**Hand-over after customer visit: cord packing**

The customer makes power and USB cords. After testing, people wind each cord into a flat hank by hand and tie its waist. Hanks come out uneven and wrists suffer. They want a floor-standing automatic cord winding and twist-tying machine, fed by one seated operator whose hands are full when the cycle starts. We expect to sell 120 a year.

**What it must handle**
- Cords 3 to 7 mm thick and up to 6 m long, as long as the tied waist stays between 15 and 30 mm.
- Hanks 90 to 220 mm long inside the loops, up to 0.5 kg each.
- 1,500 hanks an hour is what they ask for.
- Their tie stock: coated iron-core tie, 4 mm wide, on 500 m reels, 200 mm across, 50 mm wide, 20 mm bore.

**Where it goes**
- A bay 850 mm wide and 1,050 mm deep, counting everything that sticks out except the loose leads, the supply hose and whatever lies on the floor. No taller than 1,500 mm, so the line leader sees over it.
- The table top must be level with the neighbouring benches, 650 mm above the floor.
- Finished hanks must end up, untouched, in totes 200 mm high on the right.
- The line is rearranged often. Two people must be able to move the machine, and the goods lift allows 150 kg.
- Supply: 220 V single phase, 1 kW, and shop air at 5 to 6 bar. Dry indoor hall.

**Safety**
- Emergency stop within reach of the seat. All motion must end within one second, also when the cabinet is opened.

**Our side**
We build special machines. At this volume there will be no casting or moulding tools, and two fitters with hand tools do the final assembly.

---

Heights are above the table top unless I say otherwise.

**What the brief turns into**

- 1,500 an hour is 2.4 s a hank, including hand loading.
- With 210 mm between posts, a turn takes 2 × 210 + π × 10 = 451 mm of cord. Six metres make 13 turns.
- I limit the winding drive's torque to 300 N at the posts and size the posts for that. A cord that snags at full speed also takes the disc's energy, 89 J. At 300 N that needs 89 / 300 = 0.3 m of give, more than a short length of cord can stretch, so the posts would see more than 300 N. Before release the guide needs a hold that slips, or the posts must be sized for the pull that breaks a cord; then that is to be tested.

**1. Turn the posts, not the cord**

A flyer arm round fixed posts would need every cord threaded through it. On a turntable the operator only clips the cord's head beside one post, lays the cord in a guide and presses a pedal. The price is air on a rotating disc: two post cylinders and one clip need six lines. A six-passage rotary union hangs under the spindle, rated for 1,000 rpm against the 600 I use. Its six 4 mm tubes stand on a 9 mm circle and need 13 mm; the narrowest bore is 14.

**2. Tie somewhere else**

Tying over the turntable would block it until the tie is twisted. Carrying the coil to a tying head 238 mm behind frees it after 2.9 s. One carriage does the carrying, and it limits the output (see the check).

**3. Hang the hood from the right only**

Columns on both sides would stand in the way when posts are set or a jam is cleared. Two 40 × 80 profile columns on the right carry a 16 mm aluminium deck and two 12 mm cheeks. The moving unit weighs about 4.3 kg with a hank and hangs 260 mm from the columns' centre: 4.3 × 9.81 × 0.26 = 11 N m, across the columns' 80 mm depth.

**4. Winding drive: 10 rev/s, stopped in half a turn**

- The disc is 300 × 15 aluminium, 0.032 kg m². With everything on it I estimate 0.045, and a little more with the posts set far out.
- Stopping from 62.8 rad/s in 0.1 s takes 0.045 × 62.8 / 0.1 = 28 N m.
- A 750 W servo alone peaks near 7 N m and would need 0.4 s. Through a 24:96 tooth belt it gives 27 N m peak, so 0.105 s, and 9.3 continuous, at 2,400 rpm. The belt also leaves the spindle's end free for the union.
- The C45 spindle runs in two 6206 bearings 60 mm apart. A 300 N pull at 113 mm loads the upper one with 300 × 183 / 60 = 915 N.

**5. Posts that let go of the coil**

- Turns lie 99 to 113 mm up. The stainless 303 post is 10 mm thick there and widens below 70 mm. At that section 300 N × 43 mm = 12.9 N m gives 131 MPa. The M8 stud under its shoulder has a 6.4 mm neck, where 300 N × 65 mm = 19.5 N m would give 760 MPa without preload. Whether preload can carry it has to be worked out, or the stud made thicker, before it is tested.
- The post's carriage sees 300 N × 84 mm = 25 N m against 36 allowed.
- The screwed-on tip starts at 120 mm, above the turns, so winding load doesn't cross its thread.
- After winding, a 16 mm cylinder draws each post in by 10 mm and the coil comes loose.
- The cylinders clamp along slots in the disc, for 70 to 240 mm between posts.

**6. Cord guide**

The clip opens to 9 mm. On a 7 mm cord its cap stands 93 mm high. The guide therefore rises 10 mm before winding and lays the cord from 99 mm up, clear of the cap. A brake then holds the tail against the guide post's waist, and a 50 mm slide draws it taut before the claws close.

**7. Transfer, lift and claws**

| Axis | Needs | Has |
|---|---|---|
| Transfer, 255 mm | 4.3 kg × 10 m/s² = 43 N, plus the screw's inertia | 0.64 N m × 2π / 0.02 m × 0.9 = 180 N, 1 m/s |
| Lift, 80 mm | 1.8 kg × 9.81 = 18 N | 150 N upward |
| Claws | a 0.5 kg hank, 5 N, and 5 N sideways at 10 m/s² | 1.1 N m / 0.04 m = 27 N a finger |

The transfer is a 200 W servo on a 16 × 20 ball screw, over a single size 15 rail. The load hangs 65 mm beside the rail, which makes 2.7 N m at rest. The claw fingers are cranked V blades that pass each other, so they close on any waist from 12 to 35 mm. Raised, a 35 mm coil clears the post tips by 22 mm.

**8. Tying head**

- A knurled 18 mm roller feeds 153 mm of tie (975° of turn) straight through a tube and a slotted die into a grooved ring round the waist. The ring is 48 mm inside.
- The ring's upper part is a jaw that swings 97° to let the hank in.
- The spring presses the pinch roller with about 58 N: 8 N/mm × 6 mm, times the 35/29 lever.
- The cutter is a 5:1 lever: 75 N × 55 / 11 = 375 N at the tie. If the core is 0.6 mm soft iron, it needs about 0.283 mm² × 300 MPa = 85 N.
- An S-shaped hook catches both legs and twists them. Meanwhile the carriage backs off 8 mm to take up slack.
- The jaws and hook are 42CrMo4, the die and blade O1 tool steel, because the tie rubs or is cut there.

**9. Way out**

The hank drops through a 310 × 80 mm opening onto a stainless chute at 40°. Its lip is 250 mm above the floor, 50 mm higher than the tote's rim.

**10. Stopping**

The stop button and the door switch open both channels of a safety relay. Both servos brake at once. After 0.5 s the relay drops the contactor, the steppers and the air dump valve. Pilot checks hold the lift and claws.

**Making, at 120 a year without moulds**

- Frame: anodised 6063 profile, sawn, drilled and tapped in jigs. Key holes in the posts reach the rail screws.
- Table: 8 mm S235, laser cut. It is thick enough to take M6 threads directly.
- Panels, cover, chute, reel bracket: laser cut, and folded except for the panels. The only weld is the spot-welded chute seam.
- Cheeks: laser cut, with counterbores routed so the screw heads sit below the face.
- Disc, deck, upright, blocks and sliders: milled 6061.
- Spindle, posts, rollers, shafts: turned.
- Jaws, hook, die, blade: milled and hardened, then ground where they fit or cut.
- Bought: servos, steppers, cylinders, grippers, rails, ball screw, union, valves, drives, PLC, 7-inch screen, castors.

**Cables and tubes**

Two slotted ducts run up the columns. A mast on the deck carries the free loop to the carriage, and a spiral wrap feeds the rising guide. Table, deck, cover, door frame and the left, rear and fan panels have their own earth wire.

**Assembly**

1. Join posts and rails with their slot nuts; add castors and floor.
2. Fill the backplate on the bench and stand it in the cabinet.
3. Fit columns, spindle, belt drive, union, tying head, fences and cord guide to the table.
4. Lower the table onto the cabinet. Slide the chute in from the right.
5. Fit disc, post rail, sliders, posts and cylinders.
6. Build the transfer, lift and claws on the deck; set it on the columns.
7. Add cheeks, screen, cover, air unit, panels and reel. Lay tubes and wires, then hang the door.

For service, the door opens 180°. Lifting a finger tab lowers the pinch roller to thread a new tie.

**Check against the brief**

- **1,500 an hour: missed.** My move times for 13 turns add up to 6.1 s, or 590 an hour before ramps and loading; short loops take more turns. Even if the next cord is wound meanwhile, the carriage needs about 4.8 s, or 750 an hour. The turntable alone is busy for 2.9 s, so 1,500 needs a second one as well as a second carriage. For the buyer to settle before release: will they take the lower rate, or at least four machines, each with its own operator and bay? Three would leave 3 × 2.4 − 6.1 = 1.1 s a hank for ramps, loading and the guard.
- **Cord 3 to 7 mm: met.** Clip and brake open to 9 mm and close to 1 and 2 mm.
- **Cord to 6 m: met**, within the waist limit.
- **Waist 15 to 30 mm: the claws take it**, 12 to 35. That the tie draws tight on the thinnest is to be tested.
- **Loops 90 to 220 mm: met**, 80 to 250, but with handwork. Below 160 mm between posts the loop guard comes off. Below 110 the post tips come off too, the grippers move in and their fingers change places.
- **0.5 kg: met**, by the table above.
- **Customer's tie and reel: fits.** That it ties reliably is to be tested.
- **Bay 850 × 1,050 × 1,500: met so far**, about 750 × 945 × 1,352 with the door shut; open, the door needs room beyond the bay. The guard and the move back for the knees must fit in the 100 mm of width and 105 of depth that are left. The slide's tail stands out 73 mm on the left and the reel 215 mm behind.
- **Table at 650 mm: met**, 540 to the posts' feet, 10 of plate and 100 of castor.
- **Hanks into a 200 mm tote: met on height.** Whether loose tails snag in the opening is to be tested.
- **150 kg, moved by two: to be weighed with the guard.** Nominal 120 kg; my piece-by-piece estimate is 132 without it, which leaves 18. It rolls on four 75 kg castors.
- **1 kW: to be tested.** Everything at its rating together is 584 + 180 + 240 = 1,004 W before losses; the average should be well below. Speeding up the disc peaks at 27 × 62.8 = 1,700 W, though; if the buyer's 1 kW holds for peaks too, the ramp must be slower.
- **220 V in a dry hall: met.** That is 4% under the 230 V of the drives and supply, within the usual 10% for mains, and the few bare steel faces need only dry air.
- **5 to 6 bar: met for lift, claws and cutter**, with forces taken at 5. The posts' hold is open, see below.
- **Still within one second: turntable met, about 0.1 s.** The other axes are to be tested.
- **Stop within reach of the seat: met**, 39 mm from the table's front edge.
- **Seated work: missed.** The overhang leaves only 100 mm for knees, and sitting square to the table takes over 400. Before release, the cabinet's front and the turntable with its drive must move back, and with them the chute and tying head close behind; how far they can within the bay, and whether the machine then still stands firmly, has to be worked out.
- **No casting or moulding tools: met.**
- **Two fitters: to be tested.** The loaded table weighs roughly 45 kg.

Weak spots, all of them open:
- The turntable is open to the operator's hands. No release without a risk assessment and an interlocked guard that shuts from the pedal, since hands are full, and keeps them off the turntable, carriage, tying head and incoming cord; it adds time to every hank. The model doesn't have this guard or the move back for the knees yet.
- Once the disc stands still, only 100 N of air holds each post out. Thirteen turns, 26 legs, at more than 3.8 N each would draw it in; six metres on 90 mm loops make 31 turns, and 1.6 N is enough. The winding tension has to be measured, and the post cylinders made larger or locked if it is higher.
- The weight opposite the clip balances only part of it. It must be made heavier to match, and vibration must be measured.

design.py (build123d, millimetres) builds the pieces and their assembly, and ends with product, the parts list, where each made piece names the folder of its shop programs. Its other words: bodies: what moves as one, the first standing still; joins: how the copies of a body hold; joints: a tree, each at 0 in the pose drawn; stops: copies that meet at the end of a range; loops: pins that close a linkage; couples: gears, screws, belts and cables; springs: their two ends; cables: drawn only; order: each copy with the way it comes from, and how far; show: about six seconds of the product at work; beside: lies by the product; yearly: how many are made in a year; spec: the ratings, loads, sizes and flows of such a product; drives: what moves each axis; tools: tool points with their payload. Part 1 of 5:

FILE: design.py
"""Automatic cord winding and twist-tying machine, 700 x 600 x 1350.

Heights are taken from the table top. Each unit (turntable, carriage, tying head) has an origin of its own, which its pieces share.
"""

import functools
import math
from collections import namedtuple
from contextlib import contextmanager

from build123d import *


# ---------------------------------------------------------------- sizes

# Cabinet
TABLE_HEIGHT = 650
WIDTH = DEPTH = 600
OVERHANG, TABLE_T = 100, 8
POST_FOOT = -540
POST_L = -POST_FOOT - TABLE_T
TOP_RAIL_Z, HEADER_Z, SILL_Z, LOW_RAIL_Z = -28, -63, -525, -520
CROSS_RAIL_L, SIDE_RAIL_L = WIDTH - 120, DEPTH - 80
PROFILE = {40: dict(lip=4.5, room=20, upright=7, deep=12.2, void=(12.5, 18)), 30: dict(lip=2.2, room=16.5, upright=4.5, deep=9, void=(10.3, 13.5))}
GROOVE, CORE = 8.2, 6.8
DOOR_X, DOOR_Z = (42, 518), (-508, -80)
DOOR_W, DOOR_H = DOOR_X[1] - DOOR_X[0], DOOR_Z[1] - DOOR_Z[0]
HINGE_AXIS, HINGE_Z = (41, -6), (-197, -417)
HANDLE_Z, HANDLE_PITCH = -283, 90
CATCH_Z, DOOR_SWITCH_Z, DOOR_EARTH_Z = -170, -400, -460
PANEL_W, PANEL_H, PANEL_T, PANEL_Z = 596, 528, 1.2, -274
FLOOR_Z, SHEET_T = LOW_RAIL_Z + 20, 1.5
FLOOR_SCREWS_Y = (120, 480)
PEDAL_AT, PLUG_AT = (1230, 205), (1215, 290)
FAN_AT, GLANDS_AT = (150, 130), [(510, 200), (510, 250)]
TABLE_SCREWS = [(x, y) for x in (178, 422) for y in (20, 580)] + [(x, y) for x in (20, 580) for y in (150, 450)]
STOP_AT, HOSE_X = (465, -61), 164
INLET_HOLE = (170, 470)
PANEL_EARTH, TABLE_EARTH, COVER_EARTH = (-200, -100), (470, 450), (470, 480)
MAIN_SWITCH_AT, RESET_AT = (-100, 164), (-220, 164)  # on the fan panel

# The way out for the finished hank
DROP_X, DROP_Y = (150, 460), (277, 357)
FENCES_X, FENCE_W, FENCE_FOOT, FENCE_L, FENCE_LEAN = (207, 415), 105, 14, 64, 20
CHUTE_Y, CHUTE_T, CHUTE_SLOPE, CHUTE_SCREWS_X = (273, 361), 1, 40, (200, 360, 520)

# Hood
CHEEK_T, CHEEK_Y, CHEEK_LEFT, COLUMN_X = 12, 8, 140, 520
HOOD_TOP, HOOD_UNDER, HAUNCH, HAUNCH_R = 698.5, 410, 164, 170
DECK_Z, DECK_T, DECK_LEFT = 420, 16, 330
DECK_TOP = DECK_Z + DECK_T
COLUMN_SCREWS = [(x, z) for x in (540, 580) for z in (32, 269, 349)]
DECK_SCREWS_X = (388, 480, 580)
COVER_SCREWS_X, COVER_SCREWS_Z = (170, 370, 570), (70, 240, 640)
SCREEN_AT, SCREEN, SCREEN_CUT = (485, 532), (200, 146), (192, 138)
DUCT_X, DUCT_Y, DUCT_HOLE = 540, (80, 520), 28
AIR_UNIT_AT, AIR_UNIT_SCREWS_Y = (624, 55, 433), (102, 120)
HOOD_VALVES_AT, DECK_EARTH_AT = (500, 300), (580, 470)
MAST_AT, MAST_T = (430, 190, 640), 3

# Turntable
CENTRE_X, WIND_Y = 300, 127
DISC_D, DISC_Z, DISC_TOP = 300, 10, 25
POST_R, POST_RANGE, POST_RELEASE = 92, (35, 120), 10
POST_D, POST_SPLIT, POST_TOP = 10, 120, 147
SLIDER_Z, SLIDER_TOP = 38, 48
PUSH_Y, PUSH_Z, PUSH_FRONT = -65, 40, 70
PUSH_SCREWS = [(21, PUSH_Y - 7), (64, PUSH_Y - 7)]
POST_RAIL_L, POST_RAIL_HOLES = 290, (-125, -75, -25, 25, 75, 125)
CLIP_X, CLIP_STROKE = 34, 8
RIM_TIES, RIM_TIE_R, DISC_TIE = (-57, -37), 143, (109, -120)
CLIP_TUBES_SLOT = ((-85, -45), (-78, -56))
TUBE_ARCH_Z = 56  # one of the clip's tubes crosses the rail on the axis, where no slider comes
HUB_D, HUB_BOLTS, HUB_DOWEL = 80, 60, (0, 33)
HOUSING_BOLTS = 92
BEARING_Z = (-18, -78)
WIND_TEETH, WIND_BELT_TEETH, WIND_BELT_Z = (96, 24), 130, -99.5
MOTOR_PLATE_Z, PILLAR_AT = -130, (45, 60)
HOME_AT, HOME_GAP = (58, 0), 2
SPINDLE_END, UNION_Z, UNION_D, UNION_PILOT, UNION_BOLTS = -126, -171, 62, 40, 53
UNION_PORTS_Z, UNION_OUTLET_R, UNION_MOUNT_X = (-33, -48, -63), 12, 42

# Transfer, lift and claws
TIE_Y, TRANSFER_RANGE = 365, (-245, 10)
RAIL_X, RAIL_Y, RAIL_L = 365, 248, 340
RAIL_HOLES = [k * 60 - 150 for k in range(6)]
BLOCKS_Y, BALL_SCREW_Z, BALL_SCREW_LEAD = (76, 419), 502, 20
STAND_Y, STAND_T = 483, 12
CARRIAGE_Z, CARRIAGE_TOP = DECK_TOP + 28, DECK_TOP + 40
HANGER_Z, HANGER_X, HANGER_Y, HANGER_LEFT = (290, 306), (-22.5, -10.5), (-42, -30), -115
LIFT_Z, LIFT_UP, LIFT_DOWN = 310, 20, 60
CROSSBAR_L, CROSSBAR_Z, CROSSBAR_TOP = 200, 272, 280
CLAW_X, CLAW_Z, CLAW_PIVOT, CLAW_REACH = 60, 207, 9, 40
CLAW_RANGE = (21, 85)
STATIONS_AT = [(402, 112), (402, 372)]
TUBE_HOLES, TUBE_HOLE = [(-127, -40), (-45, 10)], 18

# Tying head: origin on the twister's axis
BUNDLE_AT = (8, 3)
HEAD_Y, HEAD_Z = TIE_Y - BUNDLE_AT[0], CLAW_Z - CLAW_REACH - LIFT_DOWN - BUNDLE_AT[1]
UPRIGHT_X, UPRIGHT_T, UPRIGHT_Y, UPRIGHT_TOP, COVER_X = 20, 10, (38, 162), 62, 53.2
HEAD_FEET_Y = (18, 100, 150)
RING_AT, RING_R, RING_OUTER, RING_SPLIT, JAW_T = (11, 3), 24, 33, 160, 10
FIXED_GROOVE, WRAP_GROOVE = (4.5, 26.5), (5.5, 27.2)  # width and radius; the tie steps down from the first into the second
JAW_END_Y, HOOK_Y, HOOK_T, HOOK_ROOM, FUNNEL_D = 26.5, 28, 2.5, 31.5, 8.5
JAW_PIVOT, JAW_LEVER, JAW_STROKE, JAW_PLAY = (46, 34), 11, 25, 0.25
JAW_SWING = 2 * math.degrees(math.atan(JAW_STROKE / 2 / JAW_LEVER))
JAW_FOOT, JAW_SCREWS, JAW_DOWELS = ((2, 38.5), (-51, -35)), [(16, -43), (26, -43)], [(8, -43), (33.5, -43)]
TIE_LINE, TIE_SLOPE, DIE_SLOT = -23, 8, (4.6, 1.5)  # for a tie 4 wide
FEED_MOTOR_AT, FEED_CENTRES, FEED_D, FEED_RIM, FEED_TEETH = (68, -73), 75, 18, 4.2, 24
FEED_Z = TIE_LINE + FEED_D / 2
FEED_Y = FEED_MOTOR_AT[0] + math.sqrt(FEED_CENTRES ** 2 - (FEED_Z - FEED_MOTOR_AT[1]) ** 2)
FEED_RUN = Vector(0, FEED_Y - FEED_MOTOR_AT[0], FEED_Z - FEED_MOTOR_AT[1]).normalized()
FEED_TAKE_UP, FEED_PILOT_HOLE = 1.5, 42  # the motor slides each way along its belt
PINCH_D, PINCH_PIVOT, PINCH_SPRING_Z, PINCH_TAB_Z, WALL_FOOT = 20, (143, -39), -74, -85, -82
BLOCK_Y, BLOCK_Z, TUBE_D, TUBE_BORE, TUBE_END = (52, 76), (-35, 14), 8, 4.4, 103.5
BLADE_PIVOT, CUTTER_X, CUTTER_PIN_Z, CUTTER_STROKE, CUTTER_Y = 11, -44, -10, 20, 44
HEAD_HOLE, SENSOR_HOLE = (235, 470), (130, 20)
FLAG_R, FLAG_GAP, FLAG_SWITCH_L = 12, 0.8, 28  # the twister's home switch
REEL_AT, REEL_BRACKET_X, REEL_FEET_Y = (715, -52), 330, (548, 580)
TIE_ROLLERS = [(605, 54), (630, 65.5), (655, 47)]  # the middle one presses the tie 2 out of line

# Cord guide
GUIDE_AT, GUIDE_STROKE, GUIDE_Z, GUIDE_TOP = (110, -79), 10, 66, 76
SLIDE_NOSE, SLIDE_ANGLE, SLIDE_STROKE = (108, -12, 91), 24, 50
SLIDE_RAIL_Z, SLIDE_RAIL_HOLES = -65, (-40, 0, 40)  # every second hole of a size 9 rail, whose pitch is 20
BRAKE_AT, BRAKE_STROKE, ANVIL_Y = (189, -63, 96), 10, -35
WAIST = (13, 27)  # over the guide plate; raised, it lays the turns 99 to 113 over the table, where the lowered claws close

# Backplate: name: place along y and z (only y for those on the rail), width, height, depth
BACKPLATE_X, BACKPLATE_T, BACKPLATE_BEND, TOP_HAT_Z = 40, 4, 6, -310
SCREWED_DEVICES = {"Feed driver": (110, -145, 34, 112, 75), "Twister driver": (170, -145, 34, 112, 75), "Mains filter": (255, -145, 50, 80, 40),
                   "Braking resistor": (330, -145, 60, 140, 30), "Winding drive": (420, -145, 70, 160, 150), "Transfer drive": (505, -145, 45, 160, 150)}
RAIL_DEVICES = {"PLC": (160, 182, 90, 86), "Safety relay": (280, 45, 100, 110), "Contactor": (330, 45, 77, 85), "Power supply": (385, 40, 125, 110),
                "Circuit breaker": (436, 36, 82, 70), "Terminal row": (505, 80, 60, 50)}
CABINET_VALVES, HOOD_VALVES = 8, 4
VALVES_AT, BOARD_AT, EARTH_AT = (170, -440), (390, -440), (500, -440)
EARTH_WAYS, EARTH_SCREWS, EARTH_BAR_H = [6 * k - 33 for k in range(12)], (-42, 42), 8
BOARD, BOARD_T, TERMINAL_ROW = (110, 70), 1.6, 28
BOARD_HOLES = [(x, y) for x in (-50, 50) for y in (-30, 30)]

# Metric screws and motor flanges
PITCH = {3: 0.5, 4: 0.7, 5: 0.8, 6: 1, 8: 1.25, 10: 1.5, 12: 1.75}
CLEARANCE = {3: 3.4, 4: 4.5, 5: 5.5, 6: 6.6, 8: 9}
CAP_HEAD = {3: 5.5, 4: 7, 5: 8.5, 6: 10, 8: 13}
BUTTON_HEAD = {3: 5.7, 4: 7.6, 5: 9.5, 6: 10.5, 8: 14}
LEAD_IN, TIGHT = 0.3, 0.02
CAP, BUTTON, SUNK, SET = "ISO4762", "ISO7380", "ISO10642", "ISO4026"
SERVO = {750: dict(flange=80, pilot=70, bolts=90, shaft=19, out=35, length=130), 200: dict(flange=60, pilot=50, bolts=70, shaft=14, out=30, length=82)}
NEMA_23 = dict(side=56.4, holes=47.14, pilot=38.1)

# Materials and finishes
ALU, EXTRUDED, STEEL, SHEET, C45, STAINLESS, TOOL = "aluminium 6061-T6", "aluminium 6063-T6", "mild steel S235", "steel DC01", "steel C45", "stainless steel 304", "tool steel O1"
GREY, SILVER, BLACK, ZINC, BRIGHT = "#d3d6d6 paint", "aluminium", "black paint", "zinc steel", "stainless steel"

# ---------------------------------------------------------------- features

X, Y, Z = Vector(1, 0, 0), Vector(0, 1, 0), Vector(0, 0, 1)
ON_BASE = (Align.CENTER, Align.CENTER, Align.MIN)
CUT = Mode.SUBTRACT
FEATURES = []  # holes, threads, bends and turned outlines of the piece in hand
PIECES, MAKERS = {}, {}


def piece(make):
    """Builds a piece once, and keeps its list of features with it."""
    @functools.cache
    @functools.wraps(make)
    def built(*sizes):
        FEATURES.clear()
        shape = make(*sizes)
        shape.features = list(FEATURES)
        return shape
    return built


def enter(name, make, *sizes, **entry):
    PIECES[name], MAKERS[name] = entry, (make, sizes)
    return name


def made(name, material, finish, **more):
    def entered(make):
        enter(name, make := piece(make), folder=name.lower().replace(" ", "_"), material=material, finish=finish, **more)
        return make
    return entered


def bought(name, sold_as, material, finish, grams, **more):
    def entered(make):
        enter(name, make := piece(make), bought=sold_as, material=material, finish=finish, grams=grams, **more)
        return make
    return entered


def axes(origin, z=Z, x=None):
    return Plane(origin, x_dir=x or (Y if abs(Vector(z).X) > 0.99 else X), z_dir=z)


def polar(radius, angle, about=(0, 0)):
    return about[0] + radius * math.cos(math.radians(angle)), about[1] + radius * math.sin(math.radians(angle))


def bolt_circle(diameter, about=(0, 0)):
    return [polar(diameter / 2, 45 + 90 * k, about) for k in range(4)]


def corners(dx, dy, about=(0, 0)):
    return [(about[0] + i * dx, about[1] + k * dy) for i in (-1, 1) for k in (-1, 1)]


def outline(points):
    """A polygon; a third number rounds that corner."""
    area = sum(a[0] * b[1] - a[1] * b[0] for a, b in zip(points, points[1:] + points[:1]))
    with BuildSketch() as sketch:
        Polygon(*[p[:2] for p in (points if area > 0 else points[::-1])], align=None)
        for x, y, radius in [p for p in points if len(p) > 2]:
            fillet(sketch.vertices().sort_by_distance((x, y, 0))[0], radius)
    return sketch.sketch


def oblong(x, y, radius=0):
    return [(a, b, radius) if radius else (a, b) for a, b in ((x[0], y[0]), (x[1], y[0]), (x[1], y[1]), (x[0], y[1]))]


def slab(plane, shape, thickness, mode=Mode.ADD):
    extrude(plane * (outline(shape) if isinstance(shape, list) else shape), amount=thickness, dir=plane.z_dir, mode=mode)


def slots(plane, ends, width, thickness):
    """Round-ended slots, each between two centres."""
    with BuildSketch() as sketch:
        for a, b in ends:
            SlotCenterPoint(((a[0] + b[0]) / 2, (a[1] + b[1]) / 2), b, width)
    slab(plane, sketch.sketch, thickness, CUT)


def block(x, y, z, mode=Mode.ADD):
    with Locations((sum(x) / 2, sum(y) / 2, sum(z) / 2)):
        Box(abs(x[1] - x[0]), abs(y[1] - y[0]), abs(z[1] - z[0]), mode=mode)


def rod(diameter, at, way, length, mode=Mode.ADD):
    with Locations(axes(at, way)):
        Cylinder(diameter / 2, length, align=ON_BASE, mode=mode)


def hexagon(flats, at, way, length, mode=Mode.ADD):
    slab(axes(at, way), [polar(flats / math.sqrt(3), 60 * k) for k in range(6)], length, mode)


def flat(height, z):
    """A flat for a set screw on a shaft along Z."""
    block((height, 2 * height), (-2 * height, 2 * height), z, CUT)


def turned(profile):
    """Revolves (diameter, z) points about Z."""
    revolve(Plane.XZ * outline([(d / 2, z) for d, z in profile]), Axis.Z)
    FEATURES.append(dict(kind="turned", profile=profile))


def thread(diameter, at, way, length, pitch=None, male=True):
    FEATURES.append(dict(kind="thread", male=male, d=diameter, pitch=pitch or PITCH[diameter], at=Vector(at), way=way, depth=length))


def holes(kind, section, way, points, depth, tag, **sizes):
    """Holes along way from each point; section lists (diameter, depth) down the hole."""
    tool = Solid.revolve((Plane.XZ * outline([(0, 0), *[(d / 2, z) for d, z in section], *[(0, section[-1][1])] * bool(section[-1][0])])).face(), 360, Axis.Z)
    add([axes(p, way) * tool for p in points], mode=CUT)
    FEATURES.extend(dict(kind=kind, at=Vector(p), way=way, depth=depth, tag=tag, **sizes) for p in points)


def drill(d, way, points, depth, tag=None, blind=False, m=None):
    holes("drill", [(d, 0), (d, depth), *[(0, depth + 0.3 * d)] * blind], way, points, depth, tag, d=d, blind=blind, m=m)


def clear(m, way, points, depth, tag):
    drill(CLEARANCE[m], way, points, depth, tag, m=m)


def ream(d, way, points, depth, tag=None):
    holes("ream", [(d + 2 * LEAD_IN, 0), (d, LEAD_IN), (d, depth)], way, points, depth, tag, d=d, blind=False)


def bore(d, way, points, depth, blind=False):
    holes("bore", [(d + 2 * LEAD_IN, 0), (d, LEAD_IN), (d, depth)], way, points, depth, None, d=d, blind=blind)


def recess(d, way, points, depth):
    holes("drill", [(d, 0), (d, depth)], way, points, depth, None, d=d, blind=True, flat=True)


def tap(m, way, points, depth, tag=None, blind=False, pitch=None):
    pitch = pitch or PITCH[m]
    core, drilled = m - pitch, depth + 2 * pitch
    holes("tap", [(m, 0), (m, depth), *[(core, depth), (core, drilled), (0, drilled + 0.3 * core)] * blind], way, points, depth, tag, d=m, m=m, pitch=pitch, blind=blind, male=False)


def counterbore(m, way, points, depth, tag, sunk=None, across=None):
    across, sunk = across or math.ceil(CAP_HEAD[m] + 0.5), sunk or m + 0.5
    holes("drill", [(across, 0), (across, sunk), (CLEARANCE[m], sunk), (CLEARANCE[m], depth)], way, points, depth, tag, d=CLEARANCE[m], blind=False, m=m, across=across, sunk=sunk)


def countersink(m, way, points, depth, tag):
    across = 2.24 * m
    holes("drill", [(across, 0), (CLEARANCE[m], (across - CLEARANCE[m]) / 2), (CLEARANCE[m], depth)], way, points, depth, tag, d=CLEARANCE[m], blind=False, m=m, cone=across)


def funnel_depth(across):
    return across / 2 / math.tan(math.radians(30))


def funnel(across, way, at):
    """A cone of 60 degrees that leads the tie in."""
    holes("funnel", [(across, 0), (0, funnel_depth(across))], way, [at], 0, None, across=across)


def seats(m, way, points, depth, tag):
    """Where screws bear on a slot."""
    FEATURES.extend(dict(kind="seat", at=Vector(p), way=way, depth=depth, tag=tag, m=m) for p in points)


def flange(plane, a, b, angle, length, thickness, radius):
    """Bends a leg off the edge a to b of a sheet that lies on plane, left of that edge. A positive angle folds up."""
    up, turn = math.copysign(1, angle), abs(angle)
    middle = thickness + radius if up > 0 else -radius

    def point(r, swept, on=0):
        s, c = math.sin(math.radians(swept)), math.cos(math.radians(swept))
        return r * s + on * c, middle - up * r * c + up * on * s

    with BuildSketch() as section:
        with BuildLine():
            for r in (radius, radius + thickness):
                ThreePointArc(point(r, 0), point(r, turn / 2), point(r, turn))
            Polyline(point(radius, turn), point(radius, turn, length), point(radius + thickness, turn, length), point(radius + thickness, turn))
            Line(point(radius, 0), point(radius + thickness, 0))
        make_face()
    start, end = plane.from_local_coords(a), plane.from_local_coords(b)
    along = (end - start).normalized()
    extrude(Plane(start, x_dir=along.cross(plane.z_dir), z_dir=-along) * section.sketch, amount=(end - start).length, dir=along)
    FEATURES.append(dict(kind="bend", plane=plane, a=a, b=b, angle=angle, length=length, thickness=thickness, radius=radius))


def belt_centres(pitch, teeth, length):
    r1, r2 = (n * pitch / (2 * math.pi) for n in teeth)
    centres = length * pitch / 3
    for _ in range(20):
        lean = math.asin((r1 - r2) / centres)
        centres = (length * pitch - r1 * (math.pi + 2 * lean) - r2 * (math.pi - 2 * lean)) / (2 * math.cos(lean))
    return centres


WIND_MOTOR_X = belt_centres(5, WIND_TEETH, WIND_BELT_TEETH)
PILLARS = corners(*PILLAR_AT, (round(WIND_MOTOR_X), 0))

# ---------------------------------------------------------------- standard parts


@piece
def make_screw(standard, m, length):
    lead = min(0.12 * m, 0.6)
    tip = [(0, -length), (m - 2 * lead, -length), (m, lead - length)]
    head = {CAP: [(m, 0), (CAP_HEAD[m], 0), (CAP_HEAD[m], 0.9 * m), (0.9 * CAP_HEAD[m], m), (0, m)],
            BUTTON: [(m, 0), (BUTTON_HEAD[m], 0), (BUTTON_HEAD[m], 0.08 * m), (0.9 * BUTTON_HEAD[m], 0.22 * m), (0.7 * m, 0.55 * m), (0, 0.55 * m)],
            SUNK: [(m, -0.62 * m), (2.24 * m, 0), (0, 0)], SET: [(m, 0), (0, 0)]}[standard]
    with BuildPart() as screw:
        turned(tip + head)
        hexagon({CAP: 0.8, SET: 0.5}.get(standard, 0.58) * m, (0, 0, head[-1][1]), -Z, (0.55 if standard == CAP else 0.4) * m, CUT)
    return screw.part


@piece
def make_shoulder_screw(d, length, m):
    head, high, threaded = {5: (9, 4, 8), 6: (10, 4.5, 9.5), 8: (13, 5.5, 11)}[d]
    with BuildPart() as screw:
        turned([(0, high), (head, high), (head, 0), (d - 0.04, 0), (d - 0.04, -length), (m, -length), (m, -length - threaded), (0, -length - threaded)])
        hexagon(d / 2, (0, 0, high), -Z, high / 2, CUT)
        thread(m, (0, 0, -length), -Z, threaded)
    return screw.part


@piece
def make_nut(m, flats, high, pitch):
    with BuildPart() as nut:
        hexagon(flats, (0, 0, 0), Z, high)
        tap(m, Z, [(0, 0, 0)], high, pitch=pitch)
    return nut.part


@piece
def make_dowel(d, length):
    with BuildPart() as dowel:
        turned([(0, 0), (0.8 * d, 0), (d, 0.1 * d), (d, length - 0.1 * d), (0.8 * d, length), (0, length)])
    return dowel.part


@piece
def make_key(width, high, length):
    with BuildPart() as key:
        with BuildSketch():
            SlotOverall(length, width)
        extrude(amount=high)
    return key.part


@piece
def make_slot_nut(series, m):
    length, width, thick, upright = {40: (22, 13.5, 6.4, 4), 30: (16, 11, 4.5, 3.5)}[series]
    half = [(3.9, 1.2), (3.9, 0), (width / 2, 0), (width / 2, -upright), (width / 2 - thick + upright, -thick)]
    with BuildPart() as nut:
        slab(Plane.YZ.offset(-length / 2), half + [(-y, z) for y, z in half[::-1]], length)
        tap(m, -Z, [(0, 0, 1.2)], thick + 1.2)
    return nut.part


@piece
def make_ring(bore, outside, width, lip=0):
    """A bearing ring or a washer; lip is the diameter of a flanged bearing's collar."""
    with BuildPart() as ring:
        rod(outside, (0, 0, 0), Z, width)
        if lip:
            rod(lip, (0, 0, 0), Z, 1)
        rod(bore, (0, 0, 0), Z, width, CUT)
    return ring.part


@piece
def make_grommet(hole, panel, passage):
    with BuildPart() as grommet:
        turned([(passage, 1.5), (hole + 4, 1.5), (hole + 4, 0), (hole, 0), (hole, -panel), (hole + 1.2, -panel), (hole - 1, -panel - 2), (passage, -panel - 2)])
    return grommet.part


@piece
def make_standoff(m, length):
    with BuildPart() as standoff:
        hexagon(CAP_HEAD[m], (0, 0, 0), Z, length)
        rod(m, (0, 0, 0), -Z, 2 * m)
        thread(m, (0, 0, 0), -Z, 2 * m)
        tap(m, -Z, [(0, 0, length)], 2 * m)
    return standoff.part


@piece
def make_elbow():
    with BuildPart() as elbow:
        rod(5, (0, 0, 0), -Z, 4)
        hexagon(8, (0, 0, 0), Z, 3.5)
        rod(10, (0, 0, 3.5), Z, 11.5)
        rod(9.5, (0, 0, 9.5), X, 16)
        rod(7, (16, 0, 9.5), X, 2)
        rod(4.1, (18, 0, 9.5), -X, 10, CUT)
        thread(5, (0, 0, 0), -Z, 4)
    return elbow.part


@piece
def make_fitting(passage):
    with BuildPart() as fitting:
        turned([(passage, -4), (5, -4), (5, 0), (9.5, 0), (9.5, 12), (7, 12), (7, 14), (4.1, 14), (4.1, 4), (passage, 4)])
        thread(5, (0, 0, 0), -Z, 4)
    return fitting.part


enter("Elbow fitting", make_elbow, bought="push-in elbow M5 with flow control, 4 mm tube, 10 bar", material="pbt", finish="black plastic", grams=6)
enter("Straight fitting", make_fitting, 2.5, bought="push-in fitting M5, 4 mm tube, 10 bar", material="brass", finish="nickel", grams=4)
enter("Throttle fitting", make_fitting, 0.4, bought="push-in fitting M5 with fixed orifice 0.4, 4 mm tube, 10 bar", material="brass", finish="nickel", grams=4)

# Profile rails: width, height, counterbore depth, screw; carriage height, width, length, holes along and across, thread, its depth
RAILS = {9: (9, 6.5, 3.5, 3, 10, 20, 29, 10, 15, 3, 3.5), 12: (12, 8, 4.5, 3, 13, 27, 45.4, 20, 20, 3, 4.2), 15: (15, 15, 5.3, 4, 28, 34, 61.4, 26, 26, 4, 6)}


def rail_section(size, play=0.0):
    half, high = RAILS[size][0] / 2 + play, RAILS[size][1]
    side = [(half, 0), (half, 0.5 * high), (half - 1, 0.62 * high), (half, 0.74 * high), (half, high + play)]
    return side + [(-y, z) for y, z in side[::-1]]


@piece
def make_rail(size, length, places):
    _, high, sunk, m = RAILS[size][:4]
    with BuildPart() as rail:
        slab(Plane.YZ.offset(-length / 2), rail_section(size), length)
        counterbore(m, -Z, [(x, 0, high) for x in places], high, "seat", sunk)
    return rail.part


@piece
def make_rail_carriage(size):
    top, width, length, along, across, m, deep = RAILS[size][4:]
    with BuildPart() as carriage:
        block((-0.35 * length, 0.35 * length), (-width / 2, width / 2), (0.2 * top, top))
        block((-length / 2, length / 2), (0.3 - width / 2, width / 2 - 0.3), (0.2 * top, top - 0.4))
        slab(Plane.YZ.offset(-length / 2), rail_section(size, 0.03), length, CUT)
        tap(m, -Z, [(x, y, top) for x, y in corners(along / 2, across / 2)], deep)
    return carriage.part


def rail_holes(size, about=(0, 0)):
    return corners(RAILS[size][7] / 2, RAILS[size][8] / 2, about)


def belt_point(pitch, teeth, centres, s, out):
    """The point s along the belt from the top of the first pulley, out from the pitch line."""
    r1, r2 = (n * pitch / (2 * math.pi) for n in teeth)
    lean = math.asin((r1 - r2) / centres)
    run, wrap, tilt = centres * math.cos(lean), r2 * (math.pi - 2 * lean), math.degrees(lean)
    if s < run:
        return polar(s, -tilt, polar(r1 + out, 90 - tilt))
    if s < run + wrap:
        return polar(r2 + out, 90 - tilt - math.degrees((s - run) / r2), (centres, 0))
    if s < 2 * run + wrap:
        return polar(s - run - wrap, 180 + tilt, polar(r2 + out, tilt - 90, (centres, 0)))
    return polar(r1 + out, tilt - 90 - math.degrees((s - 2 * run - wrap) / r1))


@piece
def make_belt(pitch, width, teeth, length):
    centres = belt_centres(pitch, teeth, length)
    tooth = [(-0.3, -0.12), (-0.14, -0.46), (0.14, -0.46), (0.3, -0.12)]
    with BuildPart() as belt:
        with BuildSketch(Plane.XY.offset(-width / 2)):
            r1, r2 = (n * pitch / (2 * math.pi) + 0.24 * pitch for n in teeth)
            side = 90 - math.degrees(math.asin((r1 - r2) / centres))
            with BuildLine():
                first = ThreePointArc(polar(r1, side), (-r1, 0), polar(r1, -side))
                second = ThreePointArc(polar(r2, -side, (centres, 0)), (centres + r2, 0), polar(r2, side, (centres, 0)))
                Line(first @ 1, second @ 0)
                Line(second @ 1, first @ 0)
            make_face()
            add(outline([belt_point(pitch, teeth, centres, (k + 0.5 + s) * pitch, out * pitch) for k in range(length) for s, out in tooth]), mode=CUT)
        extrude(amount=width)
    return belt.part


def toothed_rim(pitch, width, teeth, length, which):
    """The teeth and flanges of one pulley of a belt drive, about z = 0, in step with the belt."""
    centres, count = belt_centres(pitch, teeth, length), teeth[which]
    radius = count * pitch / (2 * math.pi)
    x, y = belt_point(pitch, teeth, centres, (math.ceil(centres / pitch) + 0.5 if which else length - 0.5) * pitch, 0)
    first = math.degrees(math.atan2(y, x - which * centres))
    groove = [(-0.34, -0.12), (-0.17, -0.5), (0.17, -0.5), (0.34, -0.12)]
    slab(Plane.XY.offset(-width / 2 - 1), [polar(radius + out * pitch, first + (k + s) * 360 / count) for k in range(count) for s, out in groove], width + 2)
    for side in (1, -1):
        rod(round(2 * radius + pitch), (0, 0, side * (width / 2 + 1)), Z * side, 1)


@piece
def make_servo_stator(watts):
    size = SERVO[watts]
    half, length = size["flange"] / 2, size["length"]
    with BuildPart() as motor:
        slab(Plane.XY, oblong((-half, half), (-half, half), 4), -length + 22)
        for x, y in bolt_circle(size["bolts"]):
            block((x - math.copysign(6, x), math.copysign(half, x)), (y - math.copysign(6, y), math.copysign(half, y)), (-length, -8), CUT)
        rod(2 * half - 8, (0, 0, 22 - length), -Z, 22)  # encoder
        rod(size["pilot"], (0, 0, 0), Z, 3)
        block((-10, 10), (half, half + 12), (26 - length, 42 - length))  # power plug
        block((-8, 8), (half - 6, half + 8), (4 - length, 18 - length))  # encoder plug
        rod(size["shaft"] + 0.1, (0, 0, 3), -Z, 16, CUT)
        rod(1.1 * half + 0.6, (0, 0, -12), -Z, length - 42, CUT)
        clear(5 if watts > 400 else 4, Z, [(x, y, -8) for x, y in bolt_circle(size["bolts"])], 8, "flange")
    return motor.part


@piece
def make_servo_rotor(watts):
    size = SERVO[watts]
    with BuildPart() as rotor:
        rod(size["shaft"], (0, 0, size["out"]), -Z, size["out"] + 13)
        rod(0.55 * size["flange"], (0, 0, -12.05), -Z, size["length"] - 42.1)
        if watts > 400:
            slots(axes((size["shaft"] / 2 - 3.5, 0, 0), X, Z), [((17, 0), (31, 0))], 6, 4)
    return rotor.part


@piece
def make_stepper_stator():
    half, spots = NEMA_23["side"] / 2, corners(NEMA_23["holes"] / 2, NEMA_23["holes"] / 2)
    with BuildPart() as motor:
        slab(Plane.XY, oblong((-half, half), (-half, half), 3), -56)
        for x, y in spots:
            block((x - math.copysign(4.8, x), math.copysign(half, x)), (y - math.copysign(4.8, y), math.copysign(half, y)), (-56, -5), CUT)
        rod(NEMA_23["pilot"], (0, 0, 0), Z, 1.6)
        rod(8.1, (0, 0, 2), -Z, 12, CUT)
        rod(38.4, (0, 0, -9), -Z, 34, CUT)
        drill(5.1, Z, [(x, y, -5) for x, y in spots], 5, "flange", m=4)
    return motor.part


@piece
def make_stepper_rotor():
    with BuildPart() as rotor:
        rod(8, (0, 0, 30), -Z, 40)
        rod(38, (0, 0, -9.05), -Z, 33.9)
        block((3.5, 4), (-4, 4), (12, 30), CUT)
    return rotor.part


@piece
def make_proximity_switch(m, length):
    with BuildPart() as switch:
        turned([(0, 0), (m - 2, 0), (m - 2, -1), (m, -1), (m, 3 - length), (m - 3, 3 - length), (m - 3, -length), (0, -length)])
        thread(m, (0, 0, -1), -Z, length - 4, 1)
    return switch.part


enter("Proximity switch", make_proximity_switch, 12, 50, bought="inductive proximity switch M12 x 1, 4 mm, NPN, 24 V, home and station switch", material="brass", finish="nickel", grams=25)
enter("Twister home switch", make_proximity_switch, 8, FLAG_SWITCH_L, bought="inductive proximity switch M8 x 1, short, 2 mm, NPN, 24 V, home switch", material="stainless steel", finish=BRIGHT, grams=10)

# Air cylinders: the front face lies on z = 0, the rod points to +z and is drawn in.
# size: body across x and y, and its length; out: the rod beyond the face; end: its thread; plate: the end plate; rods: x, y, diameter, bore.
CYLINDERS = {
    "Post cylinder": dict(sold_as="free-mount air cylinder 16 x 10, 100 N at 5 bar", size=(24, 30, 55), rods=[(0, 0, 6, 16)], stroke=POST_RELEASE, out=16, end=(5, 12), grams=(85, 12),
                          ports=[((4, y, -55), Z) for y in (-7, 7)], through=(4, -Y, [(PUSH_SCREWS[0][1] - PUSH_Y, 15, x - PUSH_FRONT) for x, _ in PUSH_SCREWS], 30)),
    "Clip cylinder": dict(sold_as="pin air cylinder 16 x 8, double acting, pulls 86 N at 5 bar", size=(20, 20, 26), rods=[(0, 0, 6, 16)], stroke=CLIP_STROKE, out=8, end=(4, 7), grams=(26, 6),
                          ports=[((0, -10, -21), Y), ((0, 10, -21), -Y)], tapped=[(3, Z, [(-6, 6, -26), (6, -6, -26)], 5)], wall=4),
    "Lift cylinder": dict(sold_as="twin-rod air cylinder 16 x 80, two pistons, with cushions, 200 N at 5 bar", size=(21, 60, 140), rods=[(0, y, 8, 16) for y in (-12, 12)], stroke=LIFT_UP + LIFT_DOWN, out=2,
                          plate=(20, 56, 8), plate_holes=(4, [(0, -21), (0, 21)]), grams=(340, 115), ports=[((0, -30, z), Y) for z in (-28, -130)],
                          through=(4, -X, [(10.5, y, z) for y in (-23, 23) for z in (-15, -115)], 21), groove=((-2, 2), (26, 30))),
    "Jaw cylinder": dict(sold_as="free-mount air cylinder 16 x 25, 100 N at 5 bar", size=(24, 30, 70), rods=[(0, 0, 6, 16)], stroke=JAW_STROKE, out=16, end=(5, 12), grams=(105, 15),
                         ports=[((-12, 0, z), X) for z in (-18, -52)], through=(4, X, [(-12, 11, -6), (-12, -11, -64)], 24)),
    "Cutter cylinder": dict(sold_as="pencil air cylinder 16 x 20, 100 N at 5 bar", size=(18, 18, 58), rods=[(0, 0, 5, 16)], stroke=CUTTER_STROKE, out=20, end=(5, 10), grams=(42, 12),
                            ports=[((0, 10, z), -Y) for z in (-7, -52)], nose=(10, 8), wall=14),
    "Guide cylinder": dict(sold_as="three-rod guided air cylinder 25 x 10, 245 N at 5 bar", size=(92, 42, 60), rods=[(0, 0, 12, 25), (-32, 0, 12, 0), (32, 0, 12, 0)], stroke=GUIDE_STROKE, out=0,
                           plate=(90, 38, 6), plate_holes=(5, corners(17, 12)), grams=(520, 260), ports=[((-32, -21, z), Y) for z in (-8, -51)],
                           tapped=[(6, Z, [(x, y, -60) for x, y in corners(18, 14)], 12)], flutes=(14, 27, 37)),
    "Slide cylinder": dict(sold_as="adjustable-stroke air cylinder 16 x 75, set to 50, 86 N at 5 bar", size=(24, 30, 125), rods=[(0, 0, 6, 16)], stroke=SLIDE_STROKE, out=22, end=(5, 14), grams=(190, 55),
                           ports=[((-12, 0, z), X) for z in (-18, -100)], tapped=[(5, Y, [(0, -15, -8), (0, -15, -100)], 7), (3, -Y, [(0, 15, SLIDE_RAIL_Z + z) for z in SLIDE_RAIL_HOLES], 6)],
                           tail=72, groove=((8, 12), (7, 11))),
    "Brake cylinder": dict(sold_as="compact air cylinder 20 x 10, 157 N at 5 bar", size=(34, 40, 34), rods=[(0, 0, 6, 20)], stroke=BRAKE_STROKE, out=9, end=(5, 5), grams=(95, 15),
                           ports=[((-17, 0, z), X) for z in (-7, -27)], tapped=[(4, Y, [(-12, -20, -17), (12, -20, -17)], 8), (5, Z, [(x, y, -34) for x, y in corners(9, 9, (0, -3))], 6)], wall=8),
}
PISTON = 5


@piece
def make_cylinder_body(name):
    unit = CYLINDERS[name]
    (wide, high, length), wall = unit["size"], unit.get("wall", 12)
    with BuildPart() as body:
        if "nose" in unit:
            rod(wide, (0, 0, 0), -Z, length)
            rod(unit["nose"][0], (0, 0, 0), Z, unit["nose"][1])
            thread(unit["nose"][0], (0, 0, 0), Z, unit["nose"][1], 1)
            for at, _ in unit["ports"]:
                block((-4, 4), (0, at[1]), (at[2] - 4, at[2] + 4))
        else:
            slab(Plane.XY, oblong((-wide / 2, wide / 2), (-high / 2, high / 2), 1), -length)
        for x, y, d, bore in unit["rods"]:
            rod(d + 0.06, (x, y, 10), -Z, 10 + (length if "tail" in unit or not bore else wall), CUT)
            if bore:
                rod(bore, (x, y, -wall), -Z, unit["stroke"] + PISTON, CUT)
        if "groove" in unit:
            block(*unit["groove"], (-length, 0), CUT)
        for x in unit.get("flutes", ()):
            block((x - 2, x + 2), (-high / 2, 3 - high / 2), (-length, 0), CUT)
        for at, way in unit["ports"]:
            tap(5, way, [at], 4.6, "port")
        for m, way, points, depth in unit.get("tapped", ()):
            tap(m, way, points, depth)
        if "through" in unit:
            clear(*unit["through"], "mount")
    return body.part


@piece
def make_cylinder_rod(name):
    unit = CYLINDERS[name]
    length, back = unit["size"][2], unit.get("wall", 12) + unit["stroke"]
    with BuildPart() as moving:
        for x, y, d, bore in unit["rods"]:
            rod(d, (x, y, unit["out"] - unit.get("end", (0, 0))[1]), -Z, unit["out"] - unit.get("end", (0, 0))[1] + (back if bore else length - 2))
            if bore:
                rod(bore - 0.06, (x, y, -back), -Z, PISTON)
        if "end" in unit:
            rod(unit["end"][0], (0, 0, unit["out"]), -Z, unit["end"][1])
            thread(unit["end"][0], (0, 0, unit["out"]), -Z, unit["end"][1])
        if "plate" in unit:
            wide, high, thick = unit["plate"]
            slab(Plane.XY.offset(unit["out"]), oblong((-wide / 2, wide / 2), (-high / 2, high / 2), 2), thick)
            tap(unit["plate_holes"][0], -Z, [(x, y, unit["out"] + thick) for x, y in unit["plate_holes"][1]], thick)
        if "tail" in unit:  # the stop collar and its lock nut
            rod(6, (0, 0, -back), -Z, length + unit["tail"] - back)
            rod(13, (0, 0, -length - unit["stroke"]), -Z, 5)
            hexagon(10, (0, 0, -length - unit["stroke"] - 5), -Z, 4)
    return moving.part


for name, unit in CYLINDERS.items():
    enter(name + " body", make_cylinder_body, name, bought=unit["sold_as"], material="aluminium", finish=BRIGHT if "nose" in unit else SILVER, grams=unit["grams"][0])
    enter(name + " rod", make_cylinder_rod, name, bought=unit["sold_as"], material="stainless steel", finish="chrome", grams=unit["grams"][1])


@bought("Reed switch", "reed switch for a 4 mm cylinder groove, with clamp screw, 24 V", "pbt", "black plastic", 1)
def make_reed_switch():
    with BuildPart() as switch:
        Box(4, 4, 22)
    return switch.part


# ---------------------------------------------------------------- cabinet


def profile_section(series, cells=1):
    """Outline and voids of a groove-8 profile, one or two squares wide."""
    size, half, shift = PROFILE[series], series / 2, series * (cells - 1) / 2
    floor = size["room"] / 2 - size["deep"] + size["upright"]
    side = [(GROOVE / 2, 0), (GROOVE / 2, size["lip"]), (size["room"] / 2, size["lip"]), (size["room"] / 2, size["upright"]), (floor, size["deep"])]
    groove = [(-s, d) for s, d in side] + side[::-1]
    near, far = size["void"]
    rim, voids = [], []
    for k in range(4):
        c, s = round(math.cos(k * math.pi / 2)), round(math.sin(k * math.pi / 2))
        reach, out = (half + shift, half) if c else (half, half + shift)
        edge = [(middle + u, d - out) for middle in (sorted({-shift, shift}) if c else [0]) for u, d in groove]
        edge += [polar(1.5, a, (reach - 1.5, 1.5 - out)) for a in (-90, -45, 0)]
        rim += [(round(u * c - v * s, 2), round(u * s + v * c, 2)) for u, v in edge]
    for i, k in corners(1, 1):
        voids.append(oblong((i * (shift + near), i * (shift + far)), (k * near, k * far)))
    if cells == 2:
        quarter = [(12, 4.5), (7.5, 9), (7.5, 17.5)]
        voids.append([(i * x, k * y) for i, k in ((1, 1), (-1, 1), (-1, -1), (1, -1)) for x, y in quarter[::i * k]])
    return rim, voids, sorted({-shift, shift})


def extrusion(series, length, cells=1):
    rim, voids, cores = profile_section(series, cells)
    with BuildSketch() as section:
        add(outline(rim))
        for void in voids:
            add(outline(void), mode=CUT)
        with Locations(*[(x, 0) for x in cores]):
            Circle(CORE / 2, mode=CUT)
    slab(Plane.XY, section.sketch, length)
    FEATURES.append(dict(kind="profile", series=series, cells=cells, length=length))


def tapped_profile(series, length, cells=1, passages=()):
    """A length of profile with M8 in both ends of each core."""
    with BuildPart() as rail:
        extrusion(series, length, cells)
        for z, way in ((0, Z), (length, -Z)):
            tap(8, way, [(x, 0, z) for x in profile_section(series, cells)[2]], 22, "end", blind=True)
        for d, z in passages:
            drill(d, X, [(-series / 2, 0, z)], series)
    return rail.part


def cabinet_post(cells):
    """Key holes reach the screws of the rails, whose heads lie in the grooves."""
    with BuildPart() as post:
        extrusion(40, POST_L, cells)
        drill(6, X, [(-20 * cells, 0, z - POST_FOOT) for z in (TOP_RAIL_Z, HEADER_Z, SILL_Z)], 40 * cells)
        drill(6, Y, [(20 * (cells - 1), -20, z - POST_FOOT) for z in (TOP_RAIL_Z, LOW_RAIL_Z)], 40)
    return post.part


@made("Corner post", EXTRUDED, SILVER)
def make_corner_post():
    return cabinet_post(1)


@made("Wide post", EXTRUDED, SILVER)
def make_wide_post():
    return cabinet_post(2)


@made("Side rail", EXTRUDED, SILVER)
def make_side_rail():
    return tapped_profile(40, SIDE_RAIL_L)


@made("Front rail", EXTRUDED, SILVER)
def make_front_rail():
    return tapped_profile(40, CROSS_RAIL_L, passages=[(14, HOSE_X - 40), (8, STOP_AT[0] - 40)])


@made("Rear rail", EXTRUDED, SILVER)
def make_rear_rail():
    return tapped_profile(40, CROSS_RAIL_L)


@made("Light rail", EXTRUDED, SILVER)
def make_light_rail():
    return tapped_profile(30, CROSS_RAIL_L)


@made("Column", EXTRUDED, SILVER)
def make_column():
    return tapped_profile(40, DECK_Z, 2)


@made("Door rail", EXTRUDED, SILVER)
def make_door_rail():
    return tapped_profile(30, DOOR_W - 60)


def door_stile(handle):
    with BuildPart() as stile:
        extrusion(30, DOOR_H)
        drill(6, X, [(-15, 0, z) for z in (15, DOOR_H - 15)], 30)
        if handle:
            clear(4, -Y, [(0, 6, HANDLE_Z - DOOR_Z[0] + side * HANDLE_PITCH / 2) for side in (-1, 1)], 12, "handle")
    return stile.part


@made("Hinge stile", EXTRUDED, SILVER)
def make_hinge_stile():
    return door_stile(False)


@made("Handle stile", EXTRUDED, SILVER)
def make_handle_stile():
    return door_stile(True)


@made("Door panel", SHEET, "#d5dcec paint")
def make_door_panel():
    with BuildPart() as panel:
        Box(DOOR_W - 49, DOOR_H - 49, SHEET_T)
    return panel.part


@bought("Panel gasket", "panel gasket strip for groove 8, 1.5 mm panel, 1.6 m", "rubber EPDM", "light grey rubber", 60)
def make_panel_gasket():
    with BuildPart() as gasket:
        Box(DOOR_W - 46, DOOR_H - 46, GROOVE)
        Box(DOOR_W - 60, DOOR_H - 60, GROOVE, mode=CUT)
        Box(DOOR_W - 49, DOOR_H - 49, SHEET_T, mode=CUT)
    return gasket.part


HINGE = "die-cast hinge for profile, groove 8, 59 x 40"


@bought("Hinge fixed leaf", HINGE, "zinc", "chrome", 45)
def make_hinge_fixed_leaf():
    with BuildPart() as leaf:
        block((-32, -6.2), (0, 6), (-20, 20))
        for z in (-20, 10):
            block((-7, 0), (0, 5.8), (z, z + 10))
            rod(11.6, (0, 0, z), Z, 10)
        rod(5, (0, 0, -10), Z, 20)
        countersink(5, Y, [(20 - HINGE_AXIS[0], 0, z) for z in (-12, 12)], 6, "groove")
    return leaf.part


@bought("Hinge door leaf", HINGE, "zinc", "chrome", 35)
def make_hinge_door_leaf():
    with BuildPart() as leaf:
        block((6.2, 27), (0, 6), (-20, 20))
        block((0, 7), (0, 5.8), (-9.95, 9.95))
        rod(11.6, (0, 0, -9.95), Z, 19.9)
        rod(5.06, (0, 0, -10), Z, 20, CUT)
        countersink(5, Y, [(DOOR_X[0] + 15 - HINGE_AXIS[0], 0, z) for z in (-12, 12)], 6, "groove")
    return leaf.part


@bought("Door handle", "bow handle 10 x 90, M4", "steel", "chrome", 75)
def make_door_handle():
    half = HANDLE_PITCH / 2
    with BuildPart() as handle:
        with BuildLine(Plane.YZ) as path:
            FilletPolyline((0, -half), (-27, -half), (-27, half), (0, half), radius=10)
        with BuildSketch(axes((0, 0, -half), Y)):
            Circle(5)
        sweep(path=path.line)
        tap(4, -Y, [(0, 0, -half), (0, 0, half)], 11)
    return handle.part


@bought("Door catch", "magnetic catch for profile, groove 8, 40 N", "pa6", "black plastic", 40)
def make_door_catch():
    with BuildPart() as catch:
        block((-50, 10), (0, 6), (-20, 20))
        block((-50, -24), (-7, 14), (-20, 20))
        clear(5, -Y, [(0, 6, z) for z in (-12, 12)], 6, "groove")
    return catch.part


@bought("Catch plate", "strike plate of the magnetic catch, 24 x 40 x 3", "steel", ZINC, 20)
def make_catch_plate():
    with BuildPart() as plate:
        block((-12, 12), (0, 3), (-20, 20))
        countersink(5, -Y, [(0, 3, z) for z in (-10, 10)], 3, "groove")
    return plate.part


DOOR_SWITCH = "coded magnetic safety switch 26 x 36 x 13, 2 NC, 8 mm assured, with its actuator on a 10 mm spacer"


@bought("Door switch", DOOR_SWITCH, "pbt", "red plastic", 25)
def make_door_switch():
    with BuildPart() as switch:
        block((-20, 6), (0, 13), (-18, 18))
        counterbore(4, -Y, [(0, 13, z) for z in (-12, 12)], 13, "groove", 8)
    return switch.part


@bought("Door actuator", DOOR_SWITCH, "pbt", "red plastic", 30)
def make_door_actuator():
    with BuildPart() as actuator:
        block((-14, 12), (0, 23), (-18, 18))
        counterbore(4, -Y, [(0, 23, z) for z in (-12, 12)], 23, "groove", 14)
    return actuator.part


@made("Castor plate", STEEL, BLACK)
def make_castor_plate():
    with BuildPart() as plate:
        slab(Plane.XY.offset(-10), oblong((0, 104), (0, 104), 5), 10)
        tap(12, Z, [(55, 55, -10)], 10)
        countersink(6, Z, [(90, 20, -10), (20, 90, -10)], 10, "groove")
    return plate.part


CASTOR = "swivel castor with brake, 75 x 25 PU, stem M12 x 25, 75 kg"


@bought("Castor fork", CASTOR, "steel", ZINC, 330)
def make_castor_fork():
    with BuildPart() as fork:
        rod(12, (0, 0, 0), Z, 25)
        hexagon(19, (0, 0, 0), -Z, 5)
        rod(52, (0, 0, -5), -Z, 11)
        slab(Plane.YZ.offset(-18.5), [(-24, -16), (42, -16), (42, -74, 10), (14, -74, 8)], 37)
        block((-16, 16), (-30, 50), (-80, -18.5), CUT)
        rod(8, (-22, 28, -62.5), X, 44)
        block((-15, 15), (40, 78), (-19, -16))  # brake pedal
        thread(12, (0, 0, 0), Z, 25)
    return fork.part


@bought("Castor wheel", CASTOR, "rubber", "black rubber", 110)
def make_castor_wheel():
    with BuildPart() as wheel:
        turned([(8.1, -15.9), (20, -15.9), (20, -9), (56, -9), (58, -12.5), (70, -12.5), (75, -9), (75, 9), (70, 12.5), (58, 12.5), (56, 9), (20, 9), (20, 15.9), (8.1, 15.9)])
    return wheel.part


def panel_blank():
    slab(Plane.XY, oblong((-PANEL_W / 2, PANEL_W / 2), (-PANEL_H / 2, PANEL_H / 2), 3), PANEL_T)
    clear(5, -Z, [(x, y, PANEL_T) for x, y in corners(WIDTH / 2 - 20, 200)], PANEL_T, "groove")
    clear(4, -Z, [(*PANEL_EARTH, PANEL_T)], PANEL_T, "earth")


@made("Side panel", SHEET, GREY)
def make_side_panel():
    with BuildPart() as panel:
        panel_blank()
        slots(Plane.XY, [((x - 40, y), (x + 40, y)) for x in (-110, 0, 110) for y in range(-200, -139, 15)], 5, PANEL_T)
    return panel.part


CHUTE_X = (DROP_X[0] - 7, WIDTH - 1)
CHUTE_Z = (-TABLE_T - 6, -TABLE_T - 6 - (CHUTE_X[1] - CHUTE_X[0]) * math.tan(math.radians(CHUTE_SLOPE)))
CHUTE_FLOOR = list(zip(CHUTE_X, CHUTE_Z))
CHUTE_FEET = [(x, y) for x in CHUTE_SCREWS_X for y in (CHUTE_Y[0] - 13, CHUTE_Y[1] + 13)]


@made("Fan panel", SHEET, GREY)
def make_fan_panel():
    sill = round(CHUTE_Z[1]) - 4 - PANEL_Z
    with BuildPart() as panel:
        panel_blank()
        reach = {y: round(math.sqrt(35 ** 2 - y ** 2)) for y in range(-28, 29, 8)}
        slots(Plane.XY, [((FAN_AT[0] - x, FAN_AT[1] + y), (FAN_AT[0] + x, FAN_AT[1] + y)) for y, x in reach.items()], 5, PANEL_T)
        drill(5, -Z, [(x, y, PANEL_T) for x, y in corners(35.75, 35.75, FAN_AT)], PANEL_T, "fan", m=4)
        slab(Plane.XY, oblong((CHUTE_Y[0] - 2 - DEPTH / 2, CHUTE_Y[1] + 2 - DEPTH / 2), (sill, sill + 130), 2), PANEL_T, CUT)  # the chute's mouth
        drill(22.3, -Z, [(*at, PANEL_T) for at in (MAIN_SWITCH_AT, RESET_AT)], PANEL_T)  # 22 mm controls
    return panel.part


def chute_wall(y, way, drop, floor):
    """A wall from y toward way, notched for the side rail. Its upper leg lies under the table; the lower one, drop under the floor's line, turns inward."""
    plane, top = Plane.XZ.offset(-y - CHUTE_T * (way > 0)), -TABLE_T - 2 * CHUTE_T
    (left, right), notch = CHUTE_X, (WIDTH - 42, TOP_RAIL_Z - 22)
    edge = [(x, z - drop / math.cos(math.radians(CHUTE_SLOPE))) for x, z in CHUTE_FLOOR]
    slab(plane, [*edge, (right, notch[1]), notch + (2,), (notch[0], top), (left, top)], CHUTE_T)
    flange(plane, (notch[0], top), (left + 40, top), -90 * way, 20, CHUTE_T, CHUTE_T)
    flange(plane, *edge, 90 * way, floor, CHUTE_T, CHUTE_T)
    clear(4, Z, [(*at, -TABLE_T - CHUTE_T) for at in CHUTE_FEET if way * (at[1] - y) > 0 and abs(at[1] - y) < 20], CHUTE_T, "table")


@made("Chute", STAINLESS, BRIGHT)
def make_chute():
    """Rear wall and floor. The hank slides down it and leaves by the right side."""
    with BuildPart() as chute:
        chute_wall(CHUTE_Y[1], 1, 0, CHUTE_Y[1] - CHUTE_Y[0] - 2 * CHUTE_T)
    return chute.part


@made("Chute front", STAINLESS, BRIGHT)
def make_chute_front():
    """Its lip is spot welded under the floor."""
    with BuildPart() as front:
        chute_wall(CHUTE_Y[0], -1, CHUTE_T, 12)
    return front.part


FENCE_SCREWS = [(side * 40, 7) for side in (-1, 1)]


@made("Hank fence", STAINLESS, BRIGHT)
def make_hank_fence():
    """Turns a falling hank's loops into the table's opening."""
    with BuildPart() as fence:
        slab(Plane.XY, oblong((-FENCE_W / 2, FENCE_W / 2), (0, FENCE_FOOT)), CHUTE_T)
        flange(Plane.XY, (FENCE_W / 2, FENCE_FOOT), (-FENCE_W / 2, FENCE_FOOT), 90 - FENCE_LEAN, FENCE_L, CHUTE_T, CHUTE_T)
        clear(4, -Z, [(x, y, CHUTE_T) for x, y in FENCE_SCREWS], CHUTE_T, "table")
    return fence.part


MAIN_SWITCH = "main switch 20 A, two poles, with earth terminal, takes a padlock, for a 22 mm hole"
RESET = "blue reset button 22 mm, 1 NO, 24 V"

@bought("Main switch knob", MAIN_SWITCH, "pa6", "red plastic", 35)
def make_main_switch_knob():
    with BuildPart() as knob:
        slab(Plane.XY, oblong((-24, 24), (-24, 24), 4), 5)
        rod(40, (0, 0, 5), Z, 8)
        slab(Plane.XY.offset(13), oblong((-5, 5), (-19, 19), 3), 16)
        rod(7, (-5, 10, 21), X, 10, CUT)  # for the padlock
        rod(22, (0, 0, 0), -Z, 12)
        thread(22, (0, 0, 0), -Z, 12, 1.5)
    return knob.part


@bought("Reset button head", RESET, "pa6", "blue plastic", 12)
def make_reset_button_head():
    with BuildPart() as head:
        turned([(0, -12), (22, -12), (22, 0), (29, 0), (29, 10), (24, 10), (24, 9), (0, 9)])
        thread(22, (0, 0, 0), -Z, 12, 1.5)
    return head.part


@piece
def make_contact_block(side, deep):
    with BuildPart() as contacts:
        rod(30, (0, 0, 0), -Z, 8)
        slab(Plane.XY.offset(-8), oblong((-side / 2, side / 2), (-side / 2, side / 2), 2), 8 - deep)
        tap(22, -Z, [(0, 0, 0)], 13, pitch=1.5)
    return contacts.part


enter("Main switch contacts", make_contact_block, 45, 50, bought=MAIN_SWITCH, material="pa6", finish="grey plastic", grams=110)
enter("Reset button contacts", make_contact_block, 30, 40, bought=RESET, material="pa6", finish="grey plastic", grams=20)


@bought("Fan", "fan 80 x 25, 24 V 2 W, with finger guard and M4 inserts", "pbt", "black plastic", 85)
def make_fan():
    with BuildPart() as fan:
        slab(Plane.XY, oblong((-40, 40), (-40, 40), 4), -25)
        rod(76, (0, 0, 0), -Z, 25, CUT)
        for d in (68, 52):
            rod(d, (0, 0, -23), -Z, 2)
            rod(d - 4, (0, 0, -23), -Z, 2, CUT)
        rod(34, (0, 0, -2), -Z, 23)
        block((-39, 39), (-2, 2), (-25, -23))
        block((-2, 2), (-39, 39), (-25, -23))
        with Locations((0, 0, -12)), PolarLocations(26, 7):
            Box(21, 18, 1.2, rotation=(35, 0, 0))
        tap(4, -Z, [(x, y, 0) for x, y in corners(35.75, 35.75)], 10)
    return fan.part


@bought("Cable gland", "cable gland M16 x 1.5, 5 to 10 mm", "pa6", "black plastic", 8)
def make_cable_gland():
    with BuildPart() as gland:
        turned([(8.2, -8), (16, -8), (16, 0), (21, 0), (21, 4), (16, 4), (16, 6), (21, 6), (21, 20), (15, 25), (8.2, 25)])
        thread(16, (0, 0, 0), -Z, 8, 1.5)
    return gland.part


@made("Floor plate", "galvanised steel DX51D", ZINC)
def make_floor_plate():
    with BuildPart() as plate:
        slab(Plane.XY, oblong((2, WIDTH - 2), (41, DEPTH - 41), 3), SHEET_T)
        drill(6, -Z, [(20, y, SHEET_T) for y in FLOOR_SCREWS_Y], SHEET_T)
        drill(16.5, Z, [(x, y, 0) for x, y in GLANDS_AT], SHEET_T, "gland")
        clear(5, -Z, [(WIDTH - 20, y, SHEET_T) for y in FLOOR_SCREWS_Y], SHEET_T, "groove")
    return plate.part


@made("Table", STEEL, "#c4c7c2 paint")
def make_table():
    def top(points, about=(0, 0), z=0):
        return [(about[0] + x, about[1] + y, z) for x, y in points]

    spindle = (CENTRE_X, WIND_Y)
    with BuildPart() as table:
        slab(Plane.XY.offset(-TABLE_T), [(0, -OVERHANG, 25), (WIDTH + 2, -OVERHANG, 30), (WIDTH + 2, DEPTH, 3), (0, DEPTH, 3)], TABLE_T)
        drill(72.4, -Z, top([spindle]), TABLE_T)
        drill(DUCT_HOLE, -Z, top([(DUCT_X, y) for y in DUCT_Y] + [HEAD_HOLE]), TABLE_T)
        drill(22.3, -Z, top([STOP_AT]), TABLE_T)  # 22 mm push button
        slab(Plane.XY.offset(-TABLE_T), oblong(DROP_X, DROP_Y, 8), TABLE_T, CUT)
        countersink(6, -Z, top(TABLE_SCREWS), TABLE_T, "groove")
        countersink(8, Z, top([(x, y) for x in (540, 580) for y in (40, DEPTH - 40)], z=-TABLE_T), TABLE_T, "column")
        countersink(5, Z, top([(UPRIGHT_X + UPRIGHT_T / 2, y) for y in HEAD_FEET_Y], (CENTRE_X, HEAD_Y), -TABLE_T), TABLE_T, "head")
        clear(6, Z, top(corners(18, 14), GUIDE_AT, -TABLE_T), TABLE_T, "guide")
        tap(6, Z, top(bolt_circle(HOUSING_BOLTS), spindle, -TABLE_T) + top([(REEL_BRACKET_X + 32, y) for y in REEL_FEET_Y], z=-TABLE_T), TABLE_T)
        tap(6, Z, top(PILLARS, spindle, -TABLE_T), TABLE_T)
        tap(4, Z, top([TABLE_EARTH] + CHUTE_FEET + [(middle + x, DROP_Y[1] + y) for middle in FENCES_X for x, y in FENCE_SCREWS], z=-TABLE_T), TABLE_T)
    return table.part


STOP = "low emergency stop button 22 mm for panels to 8 mm, 40 mm head, twist release, 2 NC"


@bought("Stop button head", STOP, "pa6", "red plastic", 14)
def make_stop_button_head():
    with BuildPart() as head:
        turned([(0, 10), (26, 10), (28, 18), (40, 21), (40, 27), (34, 31), (16, 32), (14, 30.5), (0, 30.5)])
    return head.part


@bought("Stop button body", STOP, "pa6", "black plastic", 14)
def make_stop_button_body():
    with BuildPart() as body:
        turned([(0, -20), (22, -20), (22, 0), (30, 0), (30, 7), (27, 10), (0, 10)])
        thread(22, (0, 0, 0), -Z, 20, 1.5)
    return body.part
